**Hand-over note: benchtop pneumatic dot peen marking machine**

I visited a gearbox repair shop that stamps serial numbers by hand. Two other customers have asked for the same thing: a benchtop machine that marks metal parts and rating plates with rows of dots, using shop air.

What they need:
- Marking field 100 x 50 mm.
- Work from 2 mm plates to housings 300 mm high, up to 20 kg. Height changes a few times a shift.
- Dots at least 0.2 mm deep in mild steel, 80 a second, about half a millimetre apart.
- Their fixtures hold with M8 nuts in 8 mm T-slots at 45 mm pitch. The table must take them.
- Bench space 650 mm deep, 350 mm wide and 750 mm high, everything included. One person carries it, so 25 kg at most. It normally stands loose, but may be bolted down.
- Air comes from a 6 to 8 bar line with some water and dirt in it. Marking pressure is adjustable up to 5 bar. The small compressor can spare 60 l/min.
- Power is 24 V, 60 W from an external mains supply. Jobs come from a computer by USB. Leave a connection for a rotary axis.
- An emergency stop that kills axes and blows, and doesn't let them restart when it is released.
- The room has grinding dust, and the machine runs all day.

Business side: 150 machines a year, works cost aim 1,500 euros. We are a small machine shop working in aluminium profile, plate and sheet. There is no money for moulds or casting patterns, and our tumbler takes only small parts.

# The design

### Dots, heights and forces

At 80 dots a second, half a millimetre apart, the pin travels at 40 mm/s. Between marks I allow 80 mm/s, reached within 1 mm so that small letters keep their corners: 0.08² / (2 x 0.001) = 3.2 m/s².

A 60 degree point that sinks 0.2 mm displaces 0.35 x 0.2³ = 0.0028 mm³. At about 2,000 N/mm² in mild steel, that takes 6 mJ. A flat 0.3 mm wide at its end would make that 0.028 mm³ and 56 mJ, more than the blow gives. The pin is therefore ground to a 0.1 mm flat, which needs 16 mJ but wears sooner.

The largest load comes from the operator, who will one day crank the height adjustment against its stop.

### Moving the pin, not the work

A moving table would have to accelerate 20 kg: 20 x 3.2 = 64 N, before its own mass. A moving stylus needs about a ninth of that, so the work stands still and the head carries both axes.

A cast C-frame would need a pattern. The stand is therefore aluminium profile: a 45 x 90 beam, a 90 x 90 column 480 mm high, and a 180 x 300 table with four 8 mm grooves at 45 mm pitch. A 45 x 90 column would be cheaper, but its chamber narrows to 24 mm, and the 29 mm wide block that carries the lead nut doesn't pass. Two feet stand 260 mm apart under the table, where the 20 kg rests. A crossbar on the beam's rear end carries two pads just as far apart. Under the beam itself they would stand only 70 mm apart, and little more than 20 N sideways at the crank grip would lift a foot.

### Height by handwheel

A motor would save effort a few times a shift and cost a drive each time we build one. The cost aim decides for a handwheel on a Tr18 x 4 screw inside the column.

Slide and head weigh about 9.6 kg, or 94 N, acting some 155 mm ahead of the screw. Acetal keys in the column's grooves take that moment over 106 mm of height, with about 140 N at each end. At a friction of 0.2 they drag 2 x 0.2 x 140 = 56 N. That is less than the weight, so the head follows the screw down. Raising it takes (94 + 56) x 8 mm x 0.23 = 0.28 N m, or 5 N at the grip.

The thread's slope, 4 / (π x 16) = 0.08, is below its friction, so it holds by itself. Two clamp levers lock the slide against the blows.

A hand pushing 150 N at 57 mm radius against a stop gives 8.6 N m / (8 mm x 0.19) = 5.6 kN on a well-greased thread. Two 51101 thrust bearings in the top plate take it, one each way. A wheel that slips at 20 N, as the trade-offs demand, cuts it to 5.6 x 20 / 150 = 0.75 kN, but may stick one day, so the bearings stay. Each carries about 15 kN at rest; whether the 3 mm top plate and the beam's 3.5 mm wall under the foot bearing stand 5.6 kN has yet to be worked out.

### X: two shafts wide apart

The recoil is 39 N and acts up to 110 mm ahead of the front shaft. With the shafts 119 mm apart in depth, the front one sees 39 x 229 / 119 = 75 N. A 16 mm shaft over 244 mm bends 0.035 mm under that at mid-span; a 10 mm shaft would bend 0.23 mm.

Between the side plates, 102 mm of travel and two 30 mm buffers leave 82 mm for the carriage, enough for two 37 mm bushings on the front shaft. One housed bushing runs on the rear shaft.

Ball screws would position more finely than dots half a millimetre apart need. A GT2 belt on 20 teeth moves 40 mm a turn, or 0.025 mm per eighth step, and costs less. The moving 2.3 kg needs 2.3 x 3.2 = 7 N plus friction. The 0.55 N m motor holds 0.55 / 0.00637 = 86 N and is rated at 50 N running.

### Y: rods through the front panel

The stylus sits on two 10 mm rods, one 40 mm above the other, in four ball bushings. Fully out, 76 mm of rod is free; the pair gives about 0.007 mm under 39 N. Some 0.5 kg moves and needs 2 N. The 0.4 N m motor holds 63 N and is rated at 40 N.

### A striker with one air line

A double-acting cylinder would need a second line to a moving block, so a spring returns the piston. At 5 bar a 10 mm piston pushes 39 N. The spring starts at 3.5 x 2.95 = 10 N and reaches 19 N after 3 mm. That leaves at best 24.5 N x 3 mm = 73 mJ; an 8 mm piston would have less than half. Losses in the line bring the blow to an estimated 17 to 32 mJ, still to be measured.

The piston is hardened stainless and runs without a ring in a bronze sleeve. The carbide pin is a separate headed piece, so sleeve and guide bush needn't be in line.

### Air and leads that move

Air reaches the block through the hollow upper rod, so no hose hangs in front. Its 4 mm bore is too roomy: a brass liner with a 2.2 mm bore removes 1.6 cm³, which would cost up to 1.6 x 5 x 80 x 60 = 38 l/min. About 2 cm³ remains, or 48 l/min, plus a small leak past the piston.

The valve rides on the carriage, close to the rod. An 86 mm tube joins them in a rolling loop that never bends tighter than 14 mm. One cable and one 6 mm tube reach the carriage through a chain of 38 mm radius. The valve exhausts into the head through a silencer, which hinders dust at the rod slots, but only while it marks. A filter with water trap and a regulator sit on the left plate.

### A stop button that can't tip the machine

Sideways is the weak direction, with feet and pads 260 mm apart against 525 mm lengthways, so a button on the side would be struck the wrong way. It goes into the hood's top, inside the line of the feet. One contact opens the motor rail; the other turns its switch off until the computer arms it again.

### Made without moulds

- Profiles are sawn and milled, and tapped where screws hold in them. A hollow slide beam with a 10 mm floor isn't a stock section and would need an extrusion die. There is no money for that either: it is milled from 40 mm plate, open in front, which costs machine time. Four ribs stay between floor and back, or the recoil would bend the 5 mm back.
- Crossbar, side plates, shelf, carriage, deck, yoke and stylus block are milled from 6061 plate.
- Hood, front and floor are 1.5 mm 5052 sheet, laser-cut, bent and powder coated. They are too large for the tumbler, so their edges are brushed.
- Sleeve, bush, nose and piston are turned; shafts and rods are cut from ground shafting.
- The two slide caps are printed in nylon, which needs no mould.
- Motors, bushings, belts, sensors, valve, wheel and levers are bought. One board drives everything.

### Building and service

Base and column come first, with screw and nut lowered in from above. The slide closes round the column. The head is built on the bench and goes on with two dowels and two M5 screws.

The nose unscrews to change pin, spring or piston. Four screws and the stop button's plug free the hood. The left side plate comes off the shafts when bushings wear.

### Check against the brief

- Field 100 x 50 mm: met, with 1 mm spare at each end.
- Work 2 to 300 mm high: met; the pin goes from 5 to 305 mm above the table, and needs the work 2 to 4 mm under it.
- 20 kg on the table: met; under the pin it stands between the front feet and the rear pads. At the table's front edge, 45 mm ahead of the feet, it tips with 20 x 45 = 900 kg mm, and the head alone holds against it with 9.6 x 299 = 2,870. Midway between the feet, 196 N x 260 mm / 4 = 13 N m put under 2 N/mm² on the table.
- Dots 0.2 mm deep, 80 a second: to be tested with the point both new and worn, as 16 mJ is barely under the weakest blow. A flat worn to 0.2 mm needs 33 mJ, more than the strongest, so a regrinding limit below that, or a larger piston, must be settled before release. The pin should be home in under 9 of the 12.5 ms.
- T-slots: met in size and pitch. Plain end caps would close the slots, and nuts that don't turn in from above would need a cap pulled off, so both caps are notched 17 mm wide at the four slots.
- Size: met, 580 of 650 deep (607 with the right clamp lever swung open), 314 of 350 wide, 672 of 750 high.
- 25 kg: estimated at 18.5 to 20.5 kg, to be weighed.
- Air up to 5 bar: met, the regulator ends there. The line's water and dirt meet a 5 µm filter with trap, rated 10 bar. 60 l/min: 48 worked out before leakage, to be tested.
- 60 W: the motor rail is planned for 2.3 A x 24 V = 55 W, to be tested.
- USB, rotary connection: met, with a USB-C and a 5-pin M12 socket.
- Emergency stop: provided, to be tested.
- Dust, all-day running: to be tested; the rod slots have no seals, and brush strips for them have to be designed. An hour's marking is 80 x 3,600 = 288,000 blows, against which the lives of valve, spring and cushions must be checked.
- 1,500 euros at 150 a year: not costed; bought parts and machine hours have to be added up. Profile stand, handwheel, belts and single-acting striker serve it.

Trade-offs, some still open:
- About 18.5 x 9.81 x 130 / 640 = 37 N sideways at the crank grip lifts a foot. Where that matters, M8 nuts in the beam's lower grooves bolt it down. A hand against a stop pushes 150 N, so a loose machine can fall. Standing loose safely is a need still missed: the handwheel must slip on its hub at 20 N; the hub itself stays pinned, because the screw hangs from it. The friction faces, their spring and what keeps the wheel on the hub have to be worked out, and the slip tried at the grip. The model doesn't have this yet, and it holds up the release.
- Full height travel takes 75 turns.
- Behind the pin, work may rise only 17 mm above the raised pin's tip before it meets the head's screws. Whether their housings allow that is a question for the customers.
- The upper cushion bears blows without work under the pin only for short spells. Nothing notices missing work, so how long it lasts must be tested before release.

design.py (build123d, millimetres) builds the pieces and their assembly, and ends with product, the parts list, where each made piece names the folder of its shop programs. Its other words: bodies: what moves as one, the first standing still; joins: how the copies of a body hold; joints: a tree, each at 0 in the pose drawn; stops: copies that meet at the end of a range; couples: gears, screws, belts and cables; springs: their two ends; cables: drawn only; order: each copy with the way it comes from, and how far; show: about six seconds of the product at work; carries: the load of its use; yearly: how many are made in a year; spec: the ratings, loads, sizes and flows of such a product; drives: what moves each axis; tools: tool points with their payload; unit: two parts of one bought reducer or screw. Part 1 of 4:

FILE: design.py
"""Benchtop pneumatic dot peen marker, marking field 100 x 50, column travel 300.

The base beam lies along x with the column at the origin. The machine's X axis runs along y, its Y axis along -x.
"""

import math
from dataclasses import dataclass, replace

from build123d import *


X, Y, Z = Vector(1, 0, 0), Vector(0, 1, 0), Vector(0, 0, 1)
ON_BASE = (Align.CENTER, Align.CENTER, Align.MIN)
SIDES = (-1, 1)

# ---------------------------------------------------------------- profiles, 45 series with groove 8
MODULE = 45
GROOVE_OFF = MODULE / 2
GROOVE_MOUTH, GROOVE_LIP = 8.2, 3
GROOVE_WIDE, GROOVE_KNEE, GROOVE_DEEP = 16, 8, 12
PROFILE_R, LIP_R = 2, 0.5
EDGE_BREAK, CORNER_R = 0.3, 1  # on cut edges and corners that a hand meets
PROFILE_WALL, PROFILE_WEB = 3.5, 2.5
CORE_D, CORNER_VOID, CORNER_WALL = 6.8, 9, 3  # core holes take an M8 tap
VOID_NECK, VOID_BELLY = 12, 16  # half widths of the middle chamber
CAP_T, PEG_L = 4, 10

# ---------------------------------------------------------------- base
BEAM_Z = 8
BEAM_TOP = BEAM_Z + MODULE
BEAM_L, BEAM_REAR = 556, MODULE - CAP_T
BEAM_FRONT = BEAM_REAR - BEAM_L
TABLE_W, TABLE_T, TABLE_SPAN = 180, 32, 300
TABLE_L = TABLE_SPAN - 2 * CAP_T
TABLE_X = BEAM_FRONT - CAP_T + TABLE_W / 2
TABLE_SIDE_GROOVE_Z, TABLE_SIDE_GROOVE_W = 9, 13
TABLE_WALL, TABLE_RIB, TABLE_PEG = 3, 18, (82.5, 24)
FOOT_Y, FOOT_D, FOOT_H, FOOT_STEM_TOP = 130, 45, 18, 67
FOOT_TOP_D, FOOT_RIM_H, FOOT_DOME_R, FOOT_HEX_Z, FOOT_HEX_H = 26, 5, 45, 23, 7
CROSSBAR_L, CROSSBAR_T, CROSSBAR_H = 280, 20, MODULE - 0.5  # its top stays clear of the column, which stands out over the beam's end
PAD_X, PAD_Y, PAD_D = BEAM_REAR + CROSSBAR_T / 2, FOOT_Y, 16  # clear bumpers under the crossbar; the beam's lower grooves take M8 nuts for bolting down

# ---------------------------------------------------------------- column and Z axis
COLUMN_L, TOP_T = 480, 3
COLUMN_TOP = BEAM_TOP + COLUMN_L
SLOT_W, SLOT_BOTTOM, SLOT_TOP = 20, 92, 493
Z_DOWN, Z_UP = 65, 235
SCREW_X = -20
SCREW_D, SCREW_LEAD, JOURNAL_D, TAIL_D, TAIL_L = 18, 4, 12, 10, 18  # Tr18 x 4, core 13.5
THRUST_D, THRUST_H, THRUST_SEAT = 26, 9, 8  # a thrust bearing 51101 each way
SLEEVE_D, SLEEVE_L, TOP_WEB = 14, 8, 9  # the plain bush between them
TOP_BOSS_D, TOP_BOSS_H = 31, 2 * THRUST_SEAT + TOP_WEB - TOP_T
NUT_D, NUT_L, NUT_COLLAR_D, NUT_COLLAR_H = 25, 34, 29, 6
CARRIER_H, CARRIER_W, CARRIER_BACK, CARRIER_SHOULDER, TONGUE_W = 80, 29, 19, 11, 19.4
CARRIER_Z = SLOT_TOP - Z_UP - CARRIER_H
CARRIER_SCREWS_Z = (46, 66)
FOOT_BEARING_D, FOOT_BEARING_CHAMFER = 28, 1
FOOT_BEARING_H = CARRIER_Z - NUT_COLLAR_H - Z_DOWN - BEAM_TOP
WHEEL_D, WHEEL_H, WHEEL_RIM_H, WHEEL_RIM_W, WHEEL_BOSS_D, WHEEL_BOSS_H = 140, 46, 22, 15, 41, 11
HUB_D, HUB_SHOWN, HUB_L, HUB_PIN_Z = 28, 17, 40, 9
HUB_Z = COLUMN_TOP + TOP_T - THRUST_SEAT + THRUST_H
WHEEL_Z = HUB_Z + HUB_SHOWN
GRIP_R, GRIP_ANGLE, GRIP_D, GRIP_L, FERRULE_D, FERRULE_H = 57, -80, 25, 63, 15, 9

# ---------------------------------------------------------------- slide
SLIDE_GAP = 2
SLIDE_BACK = -MODULE - SLIDE_GAP
SHELF_T, SHELF_FRONT, SHELF_Z = 10, -202, 177
SLIDE_T, SLIDE_TOP, SLIDE_CAP_H = 40, 304, 130
SLIDE_Z = SHELF_Z + SHELF_T
SLIDE_H = SLIDE_TOP - SLIDE_Z
SLIDE_WALL, SLIDE_FLOOR = 5, 10
SLIDE_RIBS, SLIDE_RIB_T = (-66, -32, 32, 66), 6  # between the screws
HEAD_W = 264
SLIDE_L = HEAD_W - 2 * CAP_T
CHEEK_T, CHEEK_L, CHEEK_H, CHEEK_Z = 10, 82, 82, 243
CHEEK_Y = MODULE + SLIDE_GAP
CHEEK_SCREWS_Z, CHEEK_SCREW_HOLE = (-30, 0, 30), 6  # wide holes: each cheek is set to its column on a feeler
KEY_L, KEY_W, KEY_FLANGE, KEY_TONGUE, KEY_H, KEY_SEAT, KEY_PITCH = 80, 16, 2.85, 7.9, 10, 1, 56
LONG_KEY_L, LONG_KEY_PITCH = 120, 70  # the front keys reach down to the shelf's underside, so that the head's overhang doesn't lock them
LONG_KEY_Z = SHELF_Z + LONG_KEY_L / 2
KEY_SEAT_W = KEY_W + 0.1
LEVER_Z, LEVER_SWING, LEVER_LEAN, LEVER_L = 261, 7, 20, 63
LEVER_COLLAR_D, LEVER_COLLAR_H, LEVER_HUB_D, LEVER_HUB_H = 18, 11, 24, 37
CLAMP_PAD_D, CLAMP_PAD_T, WASHER_M8_T = 20, SLIDE_GAP - 0.15, 1.6
SHELF_SCREWS = [(x, y) for x in (-11, -29) for y in (-105, -40, 40, 105)]  # from the slide beam's back

# ---------------------------------------------------------------- head: covers and side plates
SHEET_T, BEND_R = 1.5, 2
BRUSHED_R = 0.5  # on the covers' cut edges
HEAD_FRONT, HEAD_REAR, HEAD_TOP = -331, -98, 348
HEAD_Z = SHELF_Z + SHELF_T
SIDE_T, SIDE_R = 10, 2.5
SIDE_X, SIDE_Y, SIDE_Z = HEAD_FRONT + SHEET_T, HEAD_W / 2 - SIDE_T, HEAD_Z + SHEET_T
SIDE_L, SIDE_H = HEAD_REAR - HEAD_FRONT - 2 * SHEET_T, HEAD_TOP - HEAD_Z - 2 * SHEET_T
EDGE_Y = SIDE_Y + SIDE_T / 2
KNEE_Z, SLOPE = 287.5, 30
RIDGE_X = SIDE_X + (SIDE_Z + SIDE_H - KNEE_Z) / math.tan(math.radians(SLOPE))
LIP_Z, LIP_SCREW_Z = 263, 270
REAR_LIP_Z, REAR_LIP_SCREW_Z, REAR_SCREWS_Z = 327, 333, (202, 276)
PANEL_SHORT = 3.5  # the panels end this far under the hood's bends
FLANGE_SCREW_X, FLOOR_SEAM_X, SEAM_GAP, FLOOR_SCREW_X, HEAD_SCREW_X = -320, -311, 0.5, -300, -132
HEAD_DOWEL_X = -188
WINDOW_L, WINDOW_H, WINDOW_R = 132, 14, 5
POCKET_DEEP, POCKET_R = 6, 8
SIDE_POCKETS = ((-314, -266, 208, 254), (-200, -120, 210, 290))  # x from, to, z from, to

# ---------------------------------------------------------------- head: X and Y axes
X_TRAVEL, Y_TRAVEL, OVERRUN = 100, 50, 1
X_END = X_TRAVEL / 2 + OVERRUN
ROD_D, ROD_LOW_Z, ROD_PITCH = 10, 209, 40
ROD_HIGH_Z, ROD_MID_Z = ROD_LOW_Z + ROD_PITCH, ROD_LOW_Z + ROD_PITCH / 2
ROD_BORE = 4  # the upper rod carries the air
SHAFT_D, SHAFT_END_D, SHAFT_END_L = 16, 12, 6.5
FRONT_SHAFT, REAR_SHAFT = SHAFTS = (-297, 275), (-178, 311)  # x, z: wide apart against the recoil's tilting moment
SHAFT_L = 2 * (SIDE_Y + SHAFT_END_L)
LM16, LM10 = (16, 28, 37), (10, 19, 29)  # ball bushings: bore, outside, length
UNIT_SIZE, UNIT_AXIS, UNIT_RIDGE, UNIT_HOLES = (50, 44, 32.5), 19, (26, 6), (36, 34)  # housed bushing SC16UU
PRESS, FIRM_PRESS, SLIP = 0.02, 0.04, 0.03
BUFFER_D, BUFFER_L, BUFFER_X, BUFFER_Z = 15, 30, -255, 271
PULLEY_TEETH, BELT_PITCH, PULLEY_R, BELT_T, PULLEY_FLANGE_D, PULLEY_HUB_D = 20, 2, 6.1, 0.63, 18, 16  # GT2
BELT_BACK = PULLEY_R + BELT_T
BELT_LEAD = PULLEY_TEETH * BELT_PITCH
X_BELT_W, X_BELT_SPAN, Y_BELT_W, Y_BELT_SPAN, Y_BELT_Z = 9, 200, 6, 90, 270
X_MOTOR_W, X_MOTOR_L, X_MOTOR_X, X_MOTOR_Y, X_MOTOR_Z = 56.4, 40, -232, 93.3, 215
X_MOTOR_HOLES, X_MOTOR_PILOT, X_MOTOR_SHAFT = 47.14, 38.1, (6.35, 21)  # NEMA 23
Y_MOTOR_W, Y_MOTOR_L, Y_MOTOR_HOLES, Y_MOTOR_PILOT, Y_MOTOR_SHAFT = 42.3, 40, 31, 22, (5, 24)  # NEMA 17
MOTOR_PLATE_T, MOTOR_PLATE_W, MOTOR_PLATE_SCREWS = 8, 60, 28
X_IDLER_Y = X_MOTOR_Y - X_BELT_SPAN
IDLER_SPARE = 2  # an idler's inner ring is this much longer than its belt and flanges need
BRACKET_W, BRACKET_L, BRACKET_H, BRACKET_T, BRACKET_SCREWS = 28, 26, 28, 4, 19
TENSION_SLOT, WASHER_M5_T = (9.5, 5.5), 1
CARRIAGE_REAR = X_MOTOR_X - BELT_BACK
CARRIAGE_L, CARRIAGE_Z, CARRIAGE_STEP_Z, CARRIAGE_TOP, CARRIAGE_WALL, CARRIAGE_BOSS_L = 76, 196, 258, 284, 10, 35
CARRIAGE_HALF, WEB_HALF = SIDE_Y - BUFFER_L - X_END, 12
CLAMP_L, CLAMP_W, CLAMP_T, CLAMP_PITCH, CLAMP_TEETH, X_CLAMP_Y = 24, 14, 4, 17, 5, -26
TOOTH_W, TOOTH_H, CLAMP_GAP = 1.2, 0.75, BELT_T - 0.1  # the clamp squeezes the belt's back
YOKE_X, YOKE_T, YOKE_Z, YOKE_TOP = -158, 14, 200, 282
Y_BELT_Y = -WEB_HALF - BELT_BACK
Y_MOTOR_X = -227  # between the X shafts
Y_IDLER_X = Y_MOTOR_X + Y_BELT_SPAN
DECK_FRONT, DECK_REAR, DECK_R = -279, -102, 5
DECK_TAPER_X, DECK_TAPER_Y = -203, -20  # its right edge draws in, clear of the sockets' leads
DECK_TOP = REAR_SHAFT[1] - UNIT_AXIS
DECK_T = DECK_TOP - CARRIAGE_TOP
DECK_SCREWS = [(x, side * 28) for x in (-273, -254) for side in SIDES]
STOP_Y, STOP_D = 6, 8  # rubber-sleeved pin of the Y stop
FLAG_L, FLAG_W, FLAG_T, FLAG_R, FLAG_HOLES = 34, 8, 1, 1, (4, 12)
X_FLAG_X, X_FLAG_Y, Y_FLAG_Z = -263.5, -24, 267
SENSOR_PITCH, SENSOR_H, SENSOR_SLOT = 19, 20, (5, 9)
Y_SENSOR_X, Y_SENSOR_Y = YOKE_X + FLAG_L - sum(FLAG_HOLES) / 2 - 2, WEB_HALF + FLAG_T / 2

# ---------------------------------------------------------------- stylus
STYLUS_X, TIP_Z = -357, 155
STROKE = 9  # the work stands 2 to 4 under the pin; a blow that misses it is turned back by the spring at about 6
BLOCK_W, BLOCK_FRONT, BLOCK_BACK, BLOCK_Z, BLOCK_H = 25, -14, 16, 189, 72
BLOCK_BEVEL, BLOCK_KNEE = (10, 8), 32
BLOCK_SET_X, BLOCK_SET_SINK = 11.5, 6
ROD_SEAT = 9
ROD_FRONT = STYLUS_X + BLOCK_BACK - ROD_SEAT
ROD_L = YOKE_X + YOKE_T / 2 - ROD_FRONT
NOTCH_W, NOTCH_ROOT, SET_POINT = 2.4, 0.4, 0.4  # a 90 degree groove at each end of a rod, for a cone-point set screw
NOTCH_DRAW = 0.2  # the block's screws bear on one flank, and draw the rods home
NOTCH_AT = STYLUS_X + BLOCK_SET_X + NOTCH_DRAW - ROD_FRONT
LINER_D, LINER_BORE, LINER_L = 3.8, 2.2, ROD_L - 12
NOSE_D, NOSE_H, NOSE_CONE, NOSE_TIP_D = 22, 10, 18, 5
NOSE_THREAD, NOSE_PITCH, NOSE_SPIGOT, NOSE_PILOT, NOSE_RELIEF = 16, 1, 9, (17, 2), (14.6, 2)
PIN_D, PIN_POINT, PIN_FLAT = 3, 60, 0.1
PIN_L, PIN_HEAD_D, PIN_HEAD_H = 56, 7, 3
PISTON_D, PISTON_PLAY, PISTON_H, CYLINDER_D = 10, 0.03, 9, 12  # sealed by its fit alone
PISTON_Z = TIP_Z + PIN_L
CYLINDER_Z, CYLINDER_L = PISTON_Z - STROKE, STROKE + PISTON_H
CYLINDER_TOP = CYLINDER_Z + CYLINDER_L
ROD_RING, TOP_RING, TOP_RING_SEAT = (5, 1.5), (5, 3), 10.8  # O-rings: bore, cord
CUSHION = (7.6, 14.5, 4.5)  # bore, outside, height; the nose squeezes it by 0.5, which keeps the nose tight
BUSH_D, BUSH_L = 5, 14
SPRING_D, SPRING_WIRE, SPRING_COILS, SPRING_FREE, SPRING_L, SPRING_ROOM_D = 7, 1, 16, 33.5, 30, 7.5  # 2.95 N/mm
SPRING_Z = PISTON_Z - PIN_HEAD_H - SPRING_L
AIR_D, SEAL_D, SEAL_DEEP = 3, 8, 1.15

# ---------------------------------------------------------------- air and electrics, all
VALVE_X, VALVE_Y, VALVE_SIZE, VALVE_SCREWS_X = -197, 30, (50, 16, 26), (-7, 17)
VALVE_IN_X, VALVE_IN_DOWN, VALVE_OUT_DOWN, VALVE_LEAD_DOWN, VALVE_LEAD_X = -18, 10, 22, 8, -156
FLEX_TUBE_D, FLEX_TUBE_L = 4, 86  # valve to air rod: the free length between the fittings
REGULATOR_X, REGULATOR_Z, REGULATOR_NECK, REGULATOR_PORT, GAUGE_D, GAUGE_DOWN = -169, 250, 18, 15, 23, 26
FILTER_Z, FILTER_HEAD, FILTER_BOWL, FILTER_PITCH, FILTER_SCREW_UP, AIR_HOLE_D = 305, (30, 29, 26), (24, 42), 20, 7, 12
FITTING_L, ELBOW_H, ELBOW_L, REGULATOR_W = 15, 14, 16, 25
AIR_HOLE_X = REGULATOR_X - REGULATOR_W / 2 - ELBOW_H
FILTER_X = AIR_HOLE_X - ELBOW_H - FILTER_HEAD[0] / 2
STOP_BUTTON_X, STOP_BUTTON_Y, STOP_BUTTON_NECK = -125, 60, 22  # in the hood's top: it is struck downward, inside the feet
SOCKET_Z, ROTARY_Y = 314, -111
JACK_Y, USB_Y = -88, -67
BOARD_X, BOARD_Z, BOARD_L, BOARD_W, BOARD_T, BOARD_R, BOARD_INSET, BOARD_LIFT, BOARD_HOLE_D = -159, 252, 108, 90, 1.6, 3, 5, 6, 3.2
JUNCTION_X, JUNCTION_Y, JUNCTION_SIZE, JUNCTION_PITCH = -112, 12, (16, 28, 22), 36
CHAIN_X, CHAIN_OUTSIDE, CHAIN_INSIDE, CHAIN_R = -114, (20, 12.5), (16, 10), 38  # the cable chain: width, height
CHAIN_BEND_Y, CHAIN_END_Y, CHAIN_BRACKET_L, CHAIN_BRACKET_T, CHAIN_CHEEK, CHAIN_GAP = -10, 16, 22, 4.5, 1.5, 0.5
CHAIN_SCREW_PITCH, CHAIN_SCREW_Y, CHAIN_FOOT_T = 9, 22, 1.5
CHAIN_HIGH_Z = CARRIAGE_TOP - CHAIN_BRACKET_T - CHAIN_GAP - CHAIN_OUTSIDE[1] / 2
CHAIN_LOW_Z = CHAIN_HIGH_Z - 2 * CHAIN_R
LOOP_D, WIRE_D, CLIP_W, CLIP_T = 6, 4, 12, 1  # the carriage cable, the other leads, and their clips
PLUG_PITCH, PLUG_REACH, PLUG_H, PLUG_UPRIGHT_H = 2.5, 12, 6.1, 9.8  # JST XH
PLUGS = {  # poles, place on the board, angle at which the wires leave, upright
    "Power plug": (2, (-47, 22), 0, True),
    "USB plug": (4, (-47, -2), 0, True),
    "Rotary plug": (5, (-30, 35.5), 90, False),
    "Carriage plug": (9, (8, -35.5), 90, True),
    "Sensor plug": (3, (44.5, 20), 0, False),
    "Stop plug": (4, (-12, 35.5), 90, False),
    "Motor plug": (4, (32, -35.5), -90, False),
}

# ================================================================ holes
PITCH = {3: 0.5, 4: 0.7, 5: 0.8, 6: 1, 8: 1.25}
CLEAR = {3: 3.4, 4: 4.5, 5: 5.5, 6: 6.6, 8: 9}
TAP_DRILL = {3: 2.5, 4: 3.3, 5: 4.2, 6: 5, 8: 6.8}
SUNK_D = {3: 6.72, 4: 8.96}  # ISO 10642
LEAD_IN, REAM_SPARE = 0.4, 0.5


@dataclass(frozen=True)
class Bore:
    """A hole that starts at a face and runs into the piece."""

    at: Vector
    way: Vector
    d: float
    depth: float
    kind: str = "drill"  # drill, tap, fit (reamed or bored) or recess (milled)
    through: bool = True
    counterbore: tuple = ()  # diameter, depth
    countersink: float = 0

    @property
    def reamed(self):
        """Small fits are reamed, larger ones bored."""
        return self.kind == "fit" and self.d < (12 if self.through else 8)

    @property
    def turned_round(self):
        """The same hole, entered from its other end."""
        return replace(self, at=self.at + self.way * self.depth, way=-self.way)

    @property
    def drilled(self):
        """Depth of the core hole under a blind thread."""
        return self.depth + 2 * PITCH[self.d] if self.kind == "tap" else self.depth

    def seat(self, origin, lift=0):
        """The place of a screw in this hole, with its head on the face or in the counterbore."""
        down = self.counterbore[1] if self.counterbore else 0
        return facing(origin + self.at + self.way * (down - lift), -self.way)


def facing(at, z_dir, x_dir=None):
    return Location(Plane(origin=at, x_dir=x_dir, z_dir=z_dir))


def clear(at, way, size, depth, **more):
    return Bore(Vector(at), way, CLEAR[size], depth, **more)


def wide_clear(at, way, size):
    """A screw hole in a cover, with room for the scatter of bends and paint."""
    return Bore(Vector(at), way, size + 1, SHEET_T)


def tapped(at, way, size, depth, through=False, **more):
    return Bore(Vector(at), way, size, depth, "tap", through, **more)


def fitted(at, way, d, depth, through=False):
    return Bore(Vector(at), way, d, depth, "fit", through)


def plain(at, way, d, depth, through=True):
    return Bore(Vector(at), way, d, depth, "drill", through)


def recess(at, way, d, depth, through=False):
    return Bore(Vector(at), way, d, depth, "recess", through)


def cut_holes(*groups):
    """Cuts holes, with their counterbores, countersinks and lead-ins, into the part being built."""
    for hole in (hole for group in groups for hole in group):
        with Locations(facing(hole.at, hole.way)):
            Cylinder(hole.d / 2, hole.depth, align=ON_BASE, mode=Mode.SUBTRACT)
            if hole.kind == "tap" and not hole.through:
                Cylinder(TAP_DRILL[hole.d] / 2, hole.drilled, align=ON_BASE, mode=Mode.SUBTRACT)
            if hole.counterbore:
                Cylinder(hole.counterbore[0] / 2, hole.counterbore[1], align=ON_BASE, mode=Mode.SUBTRACT)
            if mouth := hole.countersink or (hole.d + 2 * LEAD_IN) * (hole.kind == "fit"):
                Cone(mouth / 2, hole.d / 2, (mouth - hole.d) / 2, align=ON_BASE, mode=Mode.SUBTRACT)


def break_rims(holes):
    """Breaks the rims of these holes' counterbores, in the part being built."""
    for hole in holes:
        r = hole.counterbore[0] / 2
        with Locations(facing(hole.at, hole.way)):
            Cone(r + EDGE_BREAK, r, EDGE_BREAK, align=ON_BASE, mode=Mode.SUBTRACT)


def square(pitch):
    return [(a * pitch / 2, b * pitch / 2) for a in SIDES for b in SIDES]


def outline(points):
    """A sketch from its corners, in either order."""
    area = sum(a[0] * b[1] - b[0] * a[1] for a, b in zip(points, [*points[1:], points[0]]))
    with BuildSketch() as sketch:
        Polygon(*(points if area > 0 else points[::-1]), align=None)
    return sketch.sketch


def turned(points, mode=Mode.ADD):
    """Revolves an outline of (radius, z) about z, in the part being built."""
    revolve(Plane.XZ * outline(points), Axis.Z, mode=mode)


def mirrored(half):
    """A closed outline from its half at positive first coordinate."""
    return [*half, *((-u, v) for u, v in reversed(half) if u)]


# ================================================================ stand
def groove(wide=GROOVE_WIDE):
    """A T-slot that opens at the origin and runs toward -y; its flared mouth leaves the lips round."""
    mouth = GROOVE_MOUTH / 2
    flare = mouth + 2 * LIP_R
    with BuildSketch() as sketch:
        add(outline(mirrored([(flare, LIP_R), (flare, 0), (mouth, 0), (mouth, -GROOVE_LIP), (wide / 2, -GROOVE_LIP), (wide / 2, -GROOVE_KNEE), (mouth, -GROOVE_DEEP)])))
        fillet(sketch.vertices().sort_by_distance((0, 0, 0))[:2], LIP_R)
    return sketch.sketch


def column_section():
    inner, knee = MODULE - PROFILE_WALL, MODULE - GROOVE_KNEE - 1
    flare, rib = knee - VOID_BELLY + VOID_NECK, VOID_BELLY + CORNER_WALL
    eighth = [(inner, VOID_NECK), (knee, VOID_NECK), (flare, VOID_BELLY), (rib, VOID_BELLY)]
    quarter = eighth + [(v, u) for u, v in reversed(eighth)]
    with BuildSketch() as section:
        RectangleRounded(2 * MODULE, 2 * MODULE, PROFILE_R)
        with Locations(*(Rot(0, 0, turn) * Pos(side * GROOVE_OFF, MODULE) for turn in (0, 90, 180, 270) for side in SIDES)):
            add(groove(), mode=Mode.SUBTRACT)
        add(outline(mirrored([(u, -v) for u, v in reversed(quarter)] + quarter)), mode=Mode.SUBTRACT)
        with Locations(*square(MODULE)):
            Circle(CORE_D / 2, mode=Mode.SUBTRACT)
        with Locations(*square(2 * (MODULE - CORNER_WALL) - CORNER_VOID)):
            RectangleRounded(CORNER_VOID, CORNER_VOID, 1, mode=Mode.SUBTRACT)
    return section.sketch


def beam_section():
    top, neck, belly = MODULE / 2 - PROFILE_WALL, 10, 6
    quarter = [(VOID_BELLY, belly), (VOID_NECK, neck), (VOID_NECK, top)]
    corner = CORNER_WALL + CORNER_VOID / 2
    with BuildSketch() as section:
        RectangleRounded(2 * MODULE, MODULE, PROFILE_R)
        with Locations(*(Rot(0, 0, turn) * Pos(side * GROOVE_OFF, MODULE / 2) for turn in (0, 180) for side in SIDES), *(Rot(0, 0, turn) * Pos(0, MODULE) for turn in (90, 270))):
            add(groove(), mode=Mode.SUBTRACT)
        add(outline(mirrored([(u, -v) for u, v in reversed(quarter)] + quarter)), mode=Mode.SUBTRACT)
        with GridLocations(MODULE, 0, 2, 1):
            Circle(CORE_D / 2, mode=Mode.SUBTRACT)
        with GridLocations(2 * (MODULE - corner), MODULE - 2 * corner, 2, 2):
            RectangleRounded(CORNER_VOID, CORNER_VOID, 1, mode=Mode.SUBTRACT)
    return section.sketch


def table_section():
    low = TABLE_T - GROOVE_DEEP - PROFILE_WEB
    chambers = [(VOID_NECK + TABLE_WALL, MODULE - TABLE_RIB / 2), (MODULE + TABLE_RIB / 2, TABLE_W / 2 - GROOVE_DEEP - TABLE_WALL)]
    with BuildSketch() as section:
        RectangleRounded(TABLE_W, TABLE_T, PROFILE_R, align=(Align.CENTER, Align.MIN))
        with Locations((0, TABLE_T)), GridLocations(MODULE, 0, 4, 1):
            add(groove(), mode=Mode.SUBTRACT)
        with Locations(*(Pos(side * TABLE_W / 2, TABLE_SIDE_GROOVE_Z) * Rot(0, 0, -90 * side) for side in SIDES)):
            add(groove(TABLE_SIDE_GROOVE_W), mode=Mode.SUBTRACT)
        with Locations((0, TABLE_T / 2)):
            RectangleRounded(2 * VOID_NECK, TABLE_T - 2 * TABLE_WALL, PROFILE_R, mode=Mode.SUBTRACT)
        for start, end in chambers:
            with Locations((0, (TABLE_WALL + low) / 2)), GridLocations(start + end, 0, 2, 1):
                RectangleRounded(end - start, low - TABLE_WALL, PROFILE_R, mode=Mode.SUBTRACT)
        with Locations((0, TABLE_PEG[1])), GridLocations(2 * TABLE_PEG[0], 0, 2, 1):
            Circle(CORE_D / 2, mode=Mode.SUBTRACT)
    return section.sketch


BEAM_AT = Vector(0, 0, BEAM_Z)
BEAM_COLUMN_HOLES = [clear((x, y, 0), Z, 8, MODULE, counterbore=(14, 14)) for x, y in square(MODULE)]
BEAM_BEARING_HOLE = clear((SCREW_X, 0, 0), Z, 6, MODULE, counterbore=(11, MODULE - PROFILE_WALL))
BEAM_END_HOLES = [tapped((BEAM_REAR, side * GROOVE_OFF, MODULE / 2), -X, 8, 15, through=True) for side in SIDES]  # they run into the column screws' holes


def make_base_beam():
    with BuildPart() as part:
        extrude(Plane.YZ.offset(BEAM_FRONT) * Pos(0, MODULE / 2) * beam_section(), BEAM_L, dir=X)
        cut_holes(BEAM_COLUMN_HOLES, [BEAM_BEARING_HOLE], BEAM_END_HOLES)
    return part.part


CROSSBAR_AT = Vector(BEAM_REAR, 0, BEAM_Z)
CROSSBAR_HOLES = [clear((CROSSBAR_T, side * GROOVE_OFF, MODULE / 2), -X, 8, CROSSBAR_T, counterbore=(14, 8)) for side in SIDES]


def make_crossbar():
    """Closes the beam's rear end, and carries the pads as far apart as the front feet."""
    with BuildPart() as part:
        with BuildSketch(Plane.YZ), Locations((0, CROSSBAR_H / 2)):
            RectangleRounded(CROSSBAR_L, CROSSBAR_H, CORNER_R)
        extrude(amount=CROSSBAR_T)
        chamfer(part.faces().filter_by(Axis.X).edges(), EDGE_BREAK)
        cut_holes(CROSSBAR_HOLES)
        break_rims(CROSSBAR_HOLES)
    return part.part


TABLE_AT = Vector(TABLE_X, 0, BEAM_TOP)
TABLE_BOLT_HOLES = [clear((a * MODULE, b * GROOVE_OFF, TABLE_T), -Z, 8, TABLE_T, counterbore=(14, 8)) for a in SIDES for b in SIDES]
TABLE_FOOT_HOLES = [tapped((-MODULE, side * FOOT_Y, 0), Z, 8, 20) for side in SIDES]


def make_table():
    with BuildPart() as part:
        extrude(Plane.XZ * table_section(), TABLE_L / 2, both=True)
        cut_holes(TABLE_BOLT_HOLES, TABLE_FOOT_HOLES)
        break_rims(TABLE_BOLT_HOLES)
    return part.part


COLUMN_AT = Vector(0, 0, BEAM_TOP)
COLUMN_END_HOLES = [tapped((x, y, z), way, 8, 24, through=True) for z, way in ((0, Z), (COLUMN_L, -Z)) for x, y in square(MODULE)]


def column_slot():
    with BuildSketch(Plane.YZ.offset(-MODULE)) as sketch:
        with Locations((0, (SLOT_BOTTOM + SLOT_TOP) / 2 - BEAM_TOP)):
            SlotOverall(SLOT_TOP - SLOT_BOTTOM, SLOT_W, rotation=90)
    return sketch.sketch


def column_outline():
    with BuildSketch() as sketch:
        RectangleRounded(2 * MODULE, 2 * MODULE, PROFILE_R)
    return sketch.sketch


def make_column():
    """The foot's edge stands out over the beam's round corners, and is broken."""
    with BuildPart() as part:
        extrude(column_outline(), COLUMN_L)
        chamfer(part.edges().group_by(Axis.Z)[0], EDGE_BREAK)
        extrude(column_section(), COLUMN_L, mode=Mode.INTERSECT)
        extrude(column_slot(), PROFILE_WALL, dir=X, mode=Mode.SUBTRACT)
        rims = part.edges(Select.LAST).group_by(Axis.X)
        chamfer(rims[0] + rims[-1], EDGE_BREAK)
        cut_holes(COLUMN_END_HOLES)
    return part.part


TOP_AT = Vector(0, 0, COLUMN_TOP)
TOP_SCREW_HOLES = [clear((x, y, TOP_T), -Z, 8, TOP_T) for x, y in square(MODULE)]
TOP_THRUST_SEATS = [recess((SCREW_X, 0, z), way, THRUST_D + 0.4, THRUST_SEAT) for z, way in ((-TOP_BOSS_H, Z), (TOP_T, -Z))]
TOP_SLEEVE_SEAT = fitted((SCREW_X, 0, THRUST_SEAT - TOP_BOSS_H), Z, SLEEVE_D, TOP_WEB, through=True)


def make_top_plate():
    with BuildPart() as part:
        with BuildSketch():
            RectangleRounded(2 * MODULE, 2 * MODULE, PROFILE_R)
        extrude(amount=TOP_T)
        with BuildSketch(), Locations((SCREW_X, 0)):
            Circle(TOP_BOSS_D / 2)
        extrude(amount=-TOP_BOSS_H)
        cut_holes(TOP_SCREW_HOLES, TOP_THRUST_SEATS, [TOP_SLEEVE_SEAT])
    return part.part


FOOT_BEARING_BORE = fitted((0, 0, FOOT_BEARING_H), -Z, TAIL_D + 0.2, TAIL_L + 2)
FOOT_BEARING_THREAD = tapped((0, 0, 0), Z, 6, 16)


def make_foot_bearing():
    """Steadies the screw's lower end, and is the nut's lower stop."""
    with BuildPart() as part:
        Cylinder(FOOT_BEARING_D / 2, FOOT_BEARING_H, align=ON_BASE)
        chamfer(part.edges().filter_by(GeomType.CIRCLE), FOOT_BEARING_CHAMFER)
        cut_holes([FOOT_BEARING_BORE, FOOT_BEARING_THREAD])
    return part.part


CARRIER_AT = Vector(SCREW_X, 0, CARRIER_Z)
TONGUE_END = SLIDE_BACK - SCREW_X
CARRIER_NUT_SEAT = fitted((0, 0, 0), Z, NUT_D + 0.04, NUT_L + 1)
CARRIER_SCREW_WAY = plain((0, 0, 0), Z, SCREW_D + 2, CARRIER_H)
CARRIER_SLIDE_HOLES = [tapped((TONGUE_END, 0, z), X, 6, 13) for z in CARRIER_SCREWS_Z]
CARRIER_SET_HOLE = tapped((CARRIER_BACK, 0, NUT_L / 2), -X, 5, CARRIER_BACK - NUT_D / 2 + 1, through=True)


def make_nut_carrier():
    """Sits on the nut's collar; its tongue passes through the column's slot."""
    with BuildPart() as part:
        with Locations((-CARRIER_SHOULDER, 0, 0)):
            Box(CARRIER_SHOULDER + CARRIER_BACK, CARRIER_W, CARRIER_H, align=(Align.MIN, Align.CENTER, Align.MIN))
        with BuildSketch(Plane.YZ.offset(TONGUE_END)), Locations((0, CARRIER_H / 2)):
            SlotOverall(CARRIER_H, TONGUE_W, rotation=90)
        extrude(amount=-TONGUE_END - CARRIER_SHOULDER)
        cut_holes([CARRIER_NUT_SEAT, CARRIER_SCREW_WAY, CARRIER_SET_HOLE], CARRIER_SLIDE_HOLES)
    return part.part


# ================================================================ slide
SLIDE_AT = Vector(SLIDE_BACK, 0, SLIDE_Z)


def inside_screw(y, z, size, access):
    """A screw that bears on the inside of the slide beam's back, reached through its front."""
    return clear((-SLIDE_T, y, z - SLIDE_Z), X, size, SLIDE_T, counterbore=(access, SLIDE_T - SLIDE_WALL))


SLIDE_CARRIER_HOLES = [inside_screw(0, CARRIER_Z + z, 6, 11) for z in CARRIER_SCREWS_Z]
SLIDE_CHEEK_HOLES = [replace(inside_screw(side * (CHEEK_Y + CHEEK_T / 2), CHEEK_Z + z, 5, 10), d=CHEEK_SCREW_HOLE) for side in SIDES for z in CHEEK_SCREWS_Z]
SLIDE_KEY_HOLES = [inside_screw(side * GROOVE_OFF, LONG_KEY_Z + end * LONG_KEY_PITCH / 2, 4, 8) for side in SIDES for end in SIDES]
SLIDE_SHELF_HOLES = [tapped((x, y, 0), Z, 5, SLIDE_FLOOR + 3, through=True) for x, y in SHELF_SCREWS]  # on through the pockets' round corners
CHAMBER_W, CHAMBER_H = SLIDE_T - 2 * SLIDE_WALL, SLIDE_H - SLIDE_WALL - SLIDE_FLOOR
CHAMBER_Z = SLIDE_FLOOR + CHAMBER_H / 2


def slide_section():
    with BuildSketch() as section:
        with Locations((-SLIDE_T / 2, SLIDE_H / 2)):
            RectangleRounded(SLIDE_T, SLIDE_H, PROFILE_R)
    return section.sketch


def slide_pockets():
    """Milled in from the front; the ribs left between them tie the floor to the back."""
    end = SLIDE_L / 2 + 2 * POCKET_R
    starts = [-end, *(y + SLIDE_RIB_T / 2 for y in SLIDE_RIBS)]
    stops = [*(y - SLIDE_RIB_T / 2 for y in SLIDE_RIBS), end]
    with BuildSketch() as sketch:
        for y0, y1 in zip(starts, stops):
            with Locations(((y0 + y1) / 2, CHAMBER_Z)):
                RectangleRounded(y1 - y0, CHAMBER_H, POCKET_R)
    return sketch.sketch


def make_slide_beam():
    with BuildPart() as part:
        extrude(Plane.XZ * slide_section(), SLIDE_L / 2, both=True)
        extrude(Plane.YZ.offset(-SLIDE_T) * slide_pockets(), SLIDE_T - SLIDE_WALL, dir=X, mode=Mode.SUBTRACT)
        with Locations((0, 0, SLIDE_H / 2)), GridLocations(0, MODULE, 1, 2):
            Box(2 * KEY_SEAT, KEY_SEAT_W, SLIDE_H, mode=Mode.SUBTRACT)
        cut_holes(SLIDE_CARRIER_HOLES, SLIDE_CHEEK_HOLES, SLIDE_KEY_HOLES, SLIDE_SHELF_HOLES)
    return part.part


def make_slide_cap():
    """Covers the ends of slide beam and shelf; its rim is glued into the beam's chamber."""
    wide, high, rim, deep = CHAMBER_W - 0.3, CHAMBER_H - 0.3, 2, 10
    with BuildPart() as part:
        with BuildSketch(), Locations((0, SLIDE_H - CHAMBER_Z - SLIDE_CAP_H / 2)):
            RectangleRounded(SLIDE_T, SLIDE_CAP_H, PROFILE_R)
        extrude(amount=CAP_T)
        chamfer(part.edges().group_by(Axis.Z)[-1], 0.6)
        with BuildSketch():
            RectangleRounded(wide, high, PROFILE_R + 1)
        extrude(amount=-deep)
        chamfer(part.edges().group_by(Axis.Z)[0], 0.8)
        with BuildSketch():
            RectangleRounded(wide - 2 * rim, high - 2 * rim, 1)
        extrude(amount=-deep, mode=Mode.SUBTRACT)
    return part.part


def key_holes(pitch):
    return [tapped((end * pitch / 2, 0, KEY_H), -Z, 4, KEY_H, through=True) for end in SIDES]


def guide_key(length, pitch):
    """The flange slides on the column's face, the tongue in its groove."""
    with BuildPart() as part:
        Box(length, KEY_W, KEY_FLANGE, align=ON_BASE)
        with BuildSketch():
            RectangleRounded(length, KEY_TONGUE, PROFILE_R)
        extrude(amount=KEY_H)
        cut_holes(key_holes(pitch))
    return part.part


def make_guide_key():
    return guide_key(KEY_L, KEY_PITCH)


def make_long_guide_key():
    return guide_key(LONG_KEY_L, LONG_KEY_PITCH)


CHEEK_KEY_X = -GROOVE_OFF - SLIDE_BACK


def cheek_at(side):
    return Vector(SLIDE_BACK, side * CHEEK_Y, CHEEK_Z)


def cheek_holes(side):
    outer, inward = side * CHEEK_T, Y * -side
    return {
        "key": [clear((CHEEK_KEY_X, outer, end * KEY_PITCH / 2), inward, 4, CHEEK_T, counterbore=(8, SLIDE_WALL)) for end in SIDES],
        "lever": [clear((GROOVE_OFF - SLIDE_BACK, outer, LEVER_Z - CHEEK_Z), inward, 8, CHEEK_T)],
        "edge": [tapped((0, outer / 2, z), X, 5, 13) for z in CHEEK_SCREWS_Z],
    }


def cheek_outline():
    with BuildSketch() as sketch:
        Rectangle(CHEEK_L, CHEEK_H, align=(Align.MIN, Align.CENTER))
        fillet(sketch.vertices().group_by(Axis.X)[-1], PROFILE_R)
    return sketch.sketch


def cheek(side):
    with BuildPart() as part:
        extrude(Plane.XZ * cheek_outline(), CHEEK_T, dir=Y * side)
        with Locations((CHEEK_KEY_X, 0, 0)):
            Box(KEY_SEAT_W, 2 * KEY_SEAT, CHEEK_H, mode=Mode.SUBTRACT)
        cut_holes(*cheek_holes(side).values())
    return part.part


def make_right_cheek():
    return cheek(-1)


def make_left_cheek():
    return cheek(1)


def make_clamp_pad():
    """Lies between cheek and column under a lever, with the keys' play."""
    with BuildPart() as part:
        Cylinder(CLAMP_PAD_D / 2, CLAMP_PAD_T, align=ON_BASE)
        Hole(CLEAR[8] / 2)
    return part.part


SHELF_AT = Vector(SLIDE_BACK, 0, SHELF_Z)
SHELF_BEAM_HOLES = [clear((x, y, 0), Z, 5, SHELF_T, counterbore=(10, 5.2)) for x, y in SHELF_SCREWS]
SHELF_HEAD_HOLES = [clear((HEAD_SCREW_X - SHELF_AT.X, side * EDGE_Y, 0), Z, 5, SHELF_T) for side in SIDES]
SHELF_DOWEL_HOLE = fitted((HEAD_DOWEL_X - SHELF_AT.X, -EDGE_Y, SHELF_T), -Z, 4.05, SHELF_T, through=True)


def shelf_slot():
    """The left dowel only squares the head, and leaves its width free."""
    with BuildSketch() as sketch, Locations((SHELF_DOWEL_HOLE.at.X, EDGE_Y)):
        SlotOverall(5.5, SHELF_DOWEL_HOLE.d, rotation=90)
    return sketch.sketch


def shelf_outline():
    with BuildSketch() as sketch:
        with Locations((SHELF_FRONT - SLIDE_BACK, 0)):
            Rectangle(SLIDE_BACK - SHELF_FRONT - 1, HEAD_W, align=(Align.MIN, Align.CENTER))
        fillet(sketch.vertices().group_by(Axis.X)[0], PROFILE_R)
        with Locations((0, -HEAD_W / 2), (0, HEAD_W / 2)):
            RectangleRounded(2 * (SLIDE_T + 0.5), 4 * CAP_T + 0.4, 4.2, mode=Mode.SUBTRACT)  # room for the slide caps
        sides = sketch.vertices().group_by(Axis.Y)
        fillet([*sketch.vertices().group_by(Axis.X)[-1], *(sides[k].sort_by(Axis.X)[-1] for k in (0, -1))], CORNER_R)
    return sketch.sketch


def make_shelf():
    with BuildPart() as part:
        extrude(shelf_outline(), SHELF_T)
        chamfer(part.faces().filter_by(Axis.Z).edges(), EDGE_BREAK)
        extrude(shelf_slot(), SHELF_T, mode=Mode.SUBTRACT)
        cut_holes(SHELF_BEAM_HOLES, SHELF_HEAD_HOLES, [SHELF_DOWEL_HOLE])
        break_rims(SHELF_BEAM_HOLES)
    return part.part


# ================================================================ head: side plates and covers
BRACKET_AT = Vector(X_MOTOR_X, -SIDE_Y, ROD_MID_Z - X_BELT_W / 2 - IDLER_SPARE - WASHER_M5_T)
BRACKET_HOLES = [clear((side * BRACKET_SCREWS / 2, BRACKET_T, 7 - BRACKET_H), -Y, 4, BRACKET_T) for side in SIDES]
X_SENSOR_AT = Vector(X_FLAG_X, -SIDE_Y, DECK_TOP + FLAG_T / 2)
BOARD_HOLES = [(a * (BOARD_L / 2 - BOARD_INSET), b * (BOARD_W / 2 - BOARD_INSET)) for a in SIDES for b in SIDES]


def side_at(side):
    return Vector(SIDE_X, side * SIDE_Y, SIDE_Z)


def side_holes(side):
    """side -1 is the right plate, which carries board, idler and sensor; 1 the left, with motor, filter and regulator."""
    out, mid = Y * side, side * SIDE_T / 2
    face = lambda x, z, y=0: (x - SIDE_X, y, z - SIDE_Z)
    holes = {
        "shaft": [fitted(face(x, z), out, SHAFT_END_D, SHAFT_END_L + 0.5) for x, z in SHAFTS],
        "buffer": [tapped(face(BUFFER_X, BUFFER_Z), out, 4, 6.2)],
        "front": [tapped(face(SIDE_X, LIP_SCREW_Z, mid), X, 4, 10)],
        "rear": [tapped(face(SIDE_X + SIDE_L, z, mid), -X, 4, 10) for z in (*REAR_SCREWS_Z, REAR_LIP_SCREW_Z)],
        "flange": [tapped(face(FLANGE_SCREW_X, SIDE_Z, mid), Z, 4, 10)],
        "floor": [tapped(face(x, SIDE_Z, mid), Z, 5, 11) for x in (FLOOR_SCREW_X, HEAD_SCREW_X)],
        "dowel": [fitted(face(HEAD_DOWEL_X, SIDE_Z, mid), Z, 4 - PRESS, 8)],
    }
    if side < 0:
        holes["board"] = [tapped(face(BOARD_X + x, BOARD_Z + z), out, 3, 6.5) for x, z in BOARD_HOLES]
        holes["bracket"] = [tapped(face(BRACKET_AT.X + h.at.X, BRACKET_AT.Z + h.at.Z), out, 4, 6.2) for h in BRACKET_HOLES]
        holes["sensor"] = [tapped(face(X_SENSOR_AT.X, X_SENSOR_AT.Z + end * SENSOR_PITCH / 2), out, 3, 6.5) for end in SIDES]
    else:
        holes["motor"] = [clear(face(X_MOTOR_X + end * MOTOR_PLATE_SCREWS / 2, X_MOTOR_Z + MOTOR_PLATE_T / 2, SIDE_T), -out, 4, SIDE_T, counterbore=(8, 4.5)) for end in SIDES]
        holes["shaft screw"] = [clear(face(x, z, SIDE_T), -out, 4, SIDE_T - SHAFT_END_L - 0.5) for x, z in SHAFTS]
        holes["filter"] = [tapped(face(FILTER_X + end * FILTER_PITCH / 2, FILTER_Z + FILTER_SCREW_UP, SIDE_T), -out, 4, 6.2) for end in SIDES]
        controls = ((REGULATOR_X, REGULATOR_Z, REGULATOR_NECK + 0.4), (REGULATOR_X, REGULATOR_Z - GAUGE_DOWN, GAUGE_D + 0.6))
        holes["controls"] = [recess(face(x, z), out, d, SIDE_T, through=True) for x, z, d in controls]
        holes["air"] = [recess(face(AIR_HOLE_X, FILTER_Z), out, AIR_HOLE_D, SIDE_T, through=True)]
    return holes


def side_outline():
    with BuildSketch() as sketch:
        Polygon((0, 0), (SIDE_L, 0), (SIDE_L, SIDE_H), (RIDGE_X - SIDE_X, SIDE_H), (0, KNEE_Z - SIDE_Z), align=None)
        fillet(sketch.vertices(), SIDE_R)
    return sketch.sketch


def side_pockets():
    with BuildSketch() as sketch:
        for x0, x1, z0, z1 in SIDE_POCKETS:
            with Locations(((x0 + x1) / 2 - SIDE_X, (z0 + z1) / 2 - SIDE_Z)):
                RectangleRounded(x1 - x0, z1 - z0, POCKET_R)
    return sketch.sketch


def side_plate(side):
    with BuildPart() as part:
        extrude(Plane.XZ * side_outline(), SIDE_T, dir=Y * side)
        extrude(Plane.XZ * side_pockets(), POCKET_DEEP, dir=Y * side, mode=Mode.SUBTRACT)
        cut_holes(*side_holes(side).values())
    return part.part


def make_right_side_plate():
    return side_plate(-1)


def make_left_side_plate():
    return side_plate(1)


def folded(corners):
    """The section of a bent sheet: corners are those of its inside, taken clockwise."""
    points = [Vector(p) for p in corners]
    normals = [Vector(a.Y - b.Y, b.X - a.X).normalized() for a, b in zip(points, points[1:])]
    outer = [p + (a + b) * (SHEET_T / (1 + a.dot(b))) for p, a, b in zip(points, [normals[0], *normals], [*normals, normals[-1]])]
    with BuildSketch() as sketch:
        with BuildLine():
            FilletPolyline(*points, radius=BEND_R)
            FilletPolyline(*outer, radius=BEND_R + SHEET_T)
            Line(points[0], outer[0])
            Line(points[-1], outer[-1])
        make_face()
    return sketch.sketch


# The three covers share one origin: the front lower edge of the head, in the middle of its width.
COVER_AT = Vector(HEAD_FRONT, 0, HEAD_Z)


def on_cover(x, y, z):
    return Vector(x, y, z) - COVER_AT


def cover_corners(*points):
    return [(x - HEAD_FRONT, z - HEAD_Z) for x, z in points]


HOOD_CORNERS = cover_corners((HEAD_FRONT, LIP_Z), (HEAD_FRONT, KNEE_Z - SHEET_T * math.tan(math.radians(SLOPE))), (RIDGE_X, SIDE_Z + SIDE_H), (HEAD_REAR, SIDE_Z + SIDE_H), (HEAD_REAR, REAR_LIP_Z))
HOOD_HOLES = [wide_clear(on_cover(x, side * EDGE_Y, z), way, 4) for x, z, way in ((HEAD_FRONT - SHEET_T, LIP_SCREW_Z, X), (HEAD_REAR + SHEET_T, REAR_LIP_SCREW_Z, -X)) for side in SIDES]
HOOD_BUTTON_HOLE = plain(on_cover(STOP_BUTTON_X, STOP_BUTTON_Y, HEAD_TOP), -Z, STOP_BUTTON_NECK + 0.5, SHEET_T)
FRONT_CORNERS = cover_corners((FLOOR_SEAM_X - SEAM_GAP, SIDE_Z), (SIDE_X, SIDE_Z), (SIDE_X, KNEE_Z - PANEL_SHORT))
FRONT_LIP_HOLES = [wide_clear(on_cover(HEAD_FRONT, side * EDGE_Y, LIP_SCREW_Z), X, 4) for side in SIDES]
FRONT_FLANGE_HOLES = [wide_clear(on_cover(FLANGE_SCREW_X, side * EDGE_Y, HEAD_Z), Z, 4) for side in SIDES]
FRONT_WINDOWS = [on_cover(HEAD_FRONT, 0, z) for z in (ROD_LOW_Z, ROD_HIGH_Z)]
FLOOR_CORNERS = cover_corners((SIDE_X + SIDE_L, SIDE_Z + SIDE_H - PANEL_SHORT), (SIDE_X + SIDE_L, SIDE_Z), (FLOOR_SEAM_X, SIDE_Z))
FLOOR_FRONT_HOLES = [wide_clear(on_cover(FLOOR_SCREW_X, side * EDGE_Y, HEAD_Z), Z, 5) for side in SIDES]
FLOOR_SHELF_HOLES = [wide_clear(on_cover(x, side * EDGE_Y, HEAD_Z), Z, 5) for x in (HEAD_SCREW_X, HEAD_DOWEL_X) for side in SIDES]
FLOOR_REAR_HOLES = [wide_clear(on_cover(HEAD_REAR, side * EDGE_Y, z), -X, 4) for z in REAR_SCREWS_Z for side in SIDES]
FLOOR_LIP_HOLES = [wide_clear(on_cover(HEAD_REAR, side * EDGE_Y, REAR_LIP_SCREW_Z), -X, 4) for side in SIDES]
FLOOR_SOCKET_HOLES = [plain(on_cover(HEAD_REAR, y, SOCKET_Z), -X, d + 0.3, SHEET_T) for y, d in ((ROTARY_Y, 12), (JACK_Y, 8), (USB_Y, 12))]
CHAIN_SCREWS = [(CHAIN_X + side * CHAIN_SCREW_PITCH / 2, CHAIN_SCREW_Y) for side in SIDES]
CHAIN_STUDS = [(x, y + CHAIN_BRACKET_L / 2) for x, y in CHAIN_SCREWS]
FLOOR_STUD_HOLES = [plain(on_cover(x, y, HEAD_Z), Z, 3, SHEET_T) for x, y in CHAIN_STUDS]
FLOOR_MOTOR_WINDOW, MOTOR_WINDOW_W = on_cover(X_MOTOR_X, X_MOTOR_Y, HEAD_Z), X_MOTOR_W + 1.6


def cover(corners, holes, windows=None):
    """A bent cover; its outline and windows are brushed round on both faces before it is coated."""
    with BuildPart() as part:
        extrude(Plane.XZ * folded(corners), HEAD_W / 2, both=True)
        fillet(part.edges().filter_by(GeomType.LINE).filter_by(lambda e: abs(e.length - SHEET_T) < 0.01), CORNER_R)
        if windows:
            extrude(windows, SHEET_T, mode=Mode.SUBTRACT)
        skin = [edge for face in part.faces() if face.bounding_box().size.Y > HEAD_W - CORNER_R for edge in face.edges()]
        fillet([edge for edge in skin if skin.count(edge) == 1], BRUSHED_R)
        cut_holes(*holes)
    return part.part


def make_hood():
    return cover(HOOD_CORNERS, [HOOD_HOLES, [HOOD_BUTTON_HOLE]])


def make_front_panel():
    with BuildSketch(Plane.YZ) as windows, Locations(*((w.Y, w.Z) for w in FRONT_WINDOWS)):
        RectangleRounded(WINDOW_L, WINDOW_H, WINDOW_R)
    return cover(FRONT_CORNERS, [FRONT_LIP_HOLES, FRONT_FLANGE_HOLES], windows.sketch)


def make_floor_panel():
    """Floor and rear wall; the X motor stands through the floor."""
    with BuildSketch() as window, Locations((FLOOR_MOTOR_WINDOW.X, FLOOR_MOTOR_WINDOW.Y)):
        RectangleRounded(MOTOR_WINDOW_W, MOTOR_WINDOW_W, BEND_R)
    return cover(FLOOR_CORNERS, [FLOOR_FRONT_HOLES, FLOOR_SHELF_HOLES, FLOOR_REAR_HOLES, FLOOR_LIP_HOLES, FLOOR_SOCKET_HOLES, FLOOR_STUD_HOLES], window.sketch)


# ================================================================ head: X axis
SHAFT_CHAMFER = 0.8
JOURNAL_R = (SHAFT_END_D - SLIP) / 2
SHAFT_END = [(JOURNAL_R - SHAFT_CHAMFER, 0), (JOURNAL_R, SHAFT_CHAMFER), (JOURNAL_R, SHAFT_END_L), (SHAFT_D / 2 - LEAD_IN, SHAFT_END_L), (SHAFT_D / 2, SHAFT_END_L + LEAD_IN)]
SHAFT_THREADS = [tapped((0, 0, z), way, 4, 9) for z, way in ((0, Z), (SHAFT_L, -Z))]

def make_x_shaft():
    """Both ends are alike, and their shoulders set the side plates' distance. One is set in the right plate; the left plate is screwed on, and comes off for the bushings."""
    with BuildPart() as part:
        turned([(0, 0), *SHAFT_END, *((r, SHAFT_L - z) for r, z in reversed(SHAFT_END)), (0, SHAFT_L)])
        cut_holes(SHAFT_THREADS)
    return part.part


MOTOR_PLATE_AT = Vector(X_MOTOR_X, X_MOTOR_Y, X_MOTOR_Z)
MOTOR_PLATE_EDGE = SIDE_Y - X_MOTOR_Y
MOTOR_PLATE_PILOT = recess((0, 0, MOTOR_PLATE_T), -Z, X_MOTOR_PILOT + 0.2, MOTOR_PLATE_T, through=True)
MOTOR_PLATE_HOLES = [clear((x, y, MOTOR_PLATE_T), -Z, 4, MOTOR_PLATE_T) for x, y in square(X_MOTOR_HOLES)]
MOTOR_PLATE_EDGE_HOLES = [tapped((end * MOTOR_PLATE_SCREWS / 2, MOTOR_PLATE_EDGE, MOTOR_PLATE_T / 2), -Y, 4, 8) for end in SIDES]


def motor_plate_outline():
    with BuildSketch() as sketch:
        Rectangle(MOTOR_PLATE_W, 2 * MOTOR_PLATE_EDGE)
        fillet(sketch.vertices().group_by(Axis.Y)[0], DECK_R)
    return sketch.sketch


def make_motor_plate():
    with BuildPart() as part:
        extrude(motor_plate_outline(), MOTOR_PLATE_T)
        cut_holes([MOTOR_PLATE_PILOT], MOTOR_PLATE_HOLES, MOTOR_PLATE_EDGE_HOLES)
    return part.part


def bracket_slot():
    with BuildSketch() as sketch, Locations((0, X_IDLER_Y + SIDE_Y)):
        SlotOverall(*TENSION_SLOT, rotation=90)
    return sketch.sketch


def make_idler_bracket():
    """A length of angle; the slot lets the X belt be tensioned."""
    with BuildPart() as part:
        Box(BRACKET_W, BRACKET_L, BRACKET_T, align=(Align.CENTER, Align.MIN, Align.MAX))
        Box(BRACKET_W, BRACKET_T, BRACKET_H, align=(Align.CENTER, Align.MIN, Align.MAX))
        extrude(bracket_slot(), -BRACKET_T, mode=Mode.SUBTRACT)
        cut_holes(BRACKET_HOLES)
    return part.part


CARRIAGE_AT = Vector(CARRIAGE_REAR, 0, CARRIAGE_Z)
CARRIAGE_H, CARRIAGE_STEP, CARRIAGE_R = CARRIAGE_TOP - CARRIAGE_Z, CARRIAGE_STEP_Z - CARRIAGE_Z, 10.5
CARRIAGE_X_BORES = [fitted(Vector(FRONT_SHAFT[0], CARRIAGE_HALF, FRONT_SHAFT[1]) - CARRIAGE_AT, -Y, LM16[1] + SLIP, 2 * CARRIAGE_HALF, through=True)]
CARRIAGE_Y_BORES = [fitted((0, 0, z - CARRIAGE_Z), -X, LM10[1] + SLIP, CARRIAGE_L, through=True) for z in (ROD_LOW_Z, ROD_HIGH_Z)]
CARRIAGE_CLAMP_HOLES = [tapped((0, X_CLAMP_Y, ROD_MID_Z - CARRIAGE_Z + end * CLAMP_PITCH / 2), -X, 3, CARRIAGE_WALL, through=True) for end in SIDES]
CARRIAGE_DECK_HOLES = [tapped((x - CARRIAGE_REAR, y, CARRIAGE_H), -Z, 4, 10) for x, y in DECK_SCREWS]


def carriage_relief():
    """What is taken off the right side, under the X bushings and ahead of the wall that carries the belt clamp."""
    with BuildSketch() as sketch:
        with Locations((-CARRIAGE_WALL, CARRIAGE_STEP)):
            RectangleRounded(2 * CARRIAGE_L, 2 * CARRIAGE_H, CARRIAGE_R, align=(Align.MAX, Align.MAX))
    return sketch.sketch


def make_carriage():
    """The front shaft runs through its boss; the deck is screwed on behind that, and carries the rear shaft's bushing."""
    with BuildPart() as part:
        Box(CARRIAGE_L, 2 * CARRIAGE_HALF, CARRIAGE_H, align=(Align.MAX, Align.CENTER, Align.MIN))
        with Locations((-CARRIAGE_L, 0, CARRIAGE_H)):
            Box(CARRIAGE_BOSS_L, 2 * CARRIAGE_HALF, DECK_T, align=(Align.MIN, Align.CENTER, Align.MIN))
        with Locations((0, WEB_HALF, 0)):
            Box(CARRIAGE_L, CARRIAGE_HALF, CARRIAGE_STEP, align=(Align.MAX, Align.MIN, Align.MIN), mode=Mode.SUBTRACT)
        extrude(Plane.XZ.offset(WEB_HALF) * carriage_relief(), CARRIAGE_HALF, dir=-Y, mode=Mode.SUBTRACT)
        cut_holes(CARRIAGE_X_BORES, CARRIAGE_Y_BORES, CARRIAGE_CLAMP_HOLES, CARRIAGE_DECK_HOLES)
        for bore in CARRIAGE_X_BORES + CARRIAGE_Y_BORES:
            cut_holes([replace(bore.turned_round, depth=1)])
    return part.part


CLAMP_CHANNEL = X_BELT_W + 1
CLAMP_HOLES = [clear((end * CLAMP_PITCH / 2, 0, CLAMP_T), -Z, 3, CLAMP_T) for end in SIDES]


def clamp_outline():
    with BuildSketch() as sketch:
        RectangleRounded(CLAMP_L, CLAMP_W, 1)
    return sketch.sketch


def clamp_grooves():
    with BuildSketch() as sketch, GridLocations(0, BELT_PITCH, 1, CLAMP_TEETH):
        SlotOverall(CLAMP_CHANNEL, TOOTH_W)
    return sketch.sketch


def make_belt_clamp():
    """The grooves in its channel take the belt's teeth."""
    with BuildPart() as part:
        extrude(clamp_outline(), CLAMP_T)
        Box(CLAMP_CHANNEL, CLAMP_W, CLAMP_GAP, align=ON_BASE, mode=Mode.SUBTRACT)
        extrude(clamp_grooves(), CLAMP_GAP + TOOTH_H, mode=Mode.SUBTRACT)
        cut_holes(CLAMP_HOLES)
    return part.part


FLAG_SCREW_HOLES = [clear((x, 0, FLAG_T), -Z, 3, FLAG_T) for x in FLAG_HOLES]
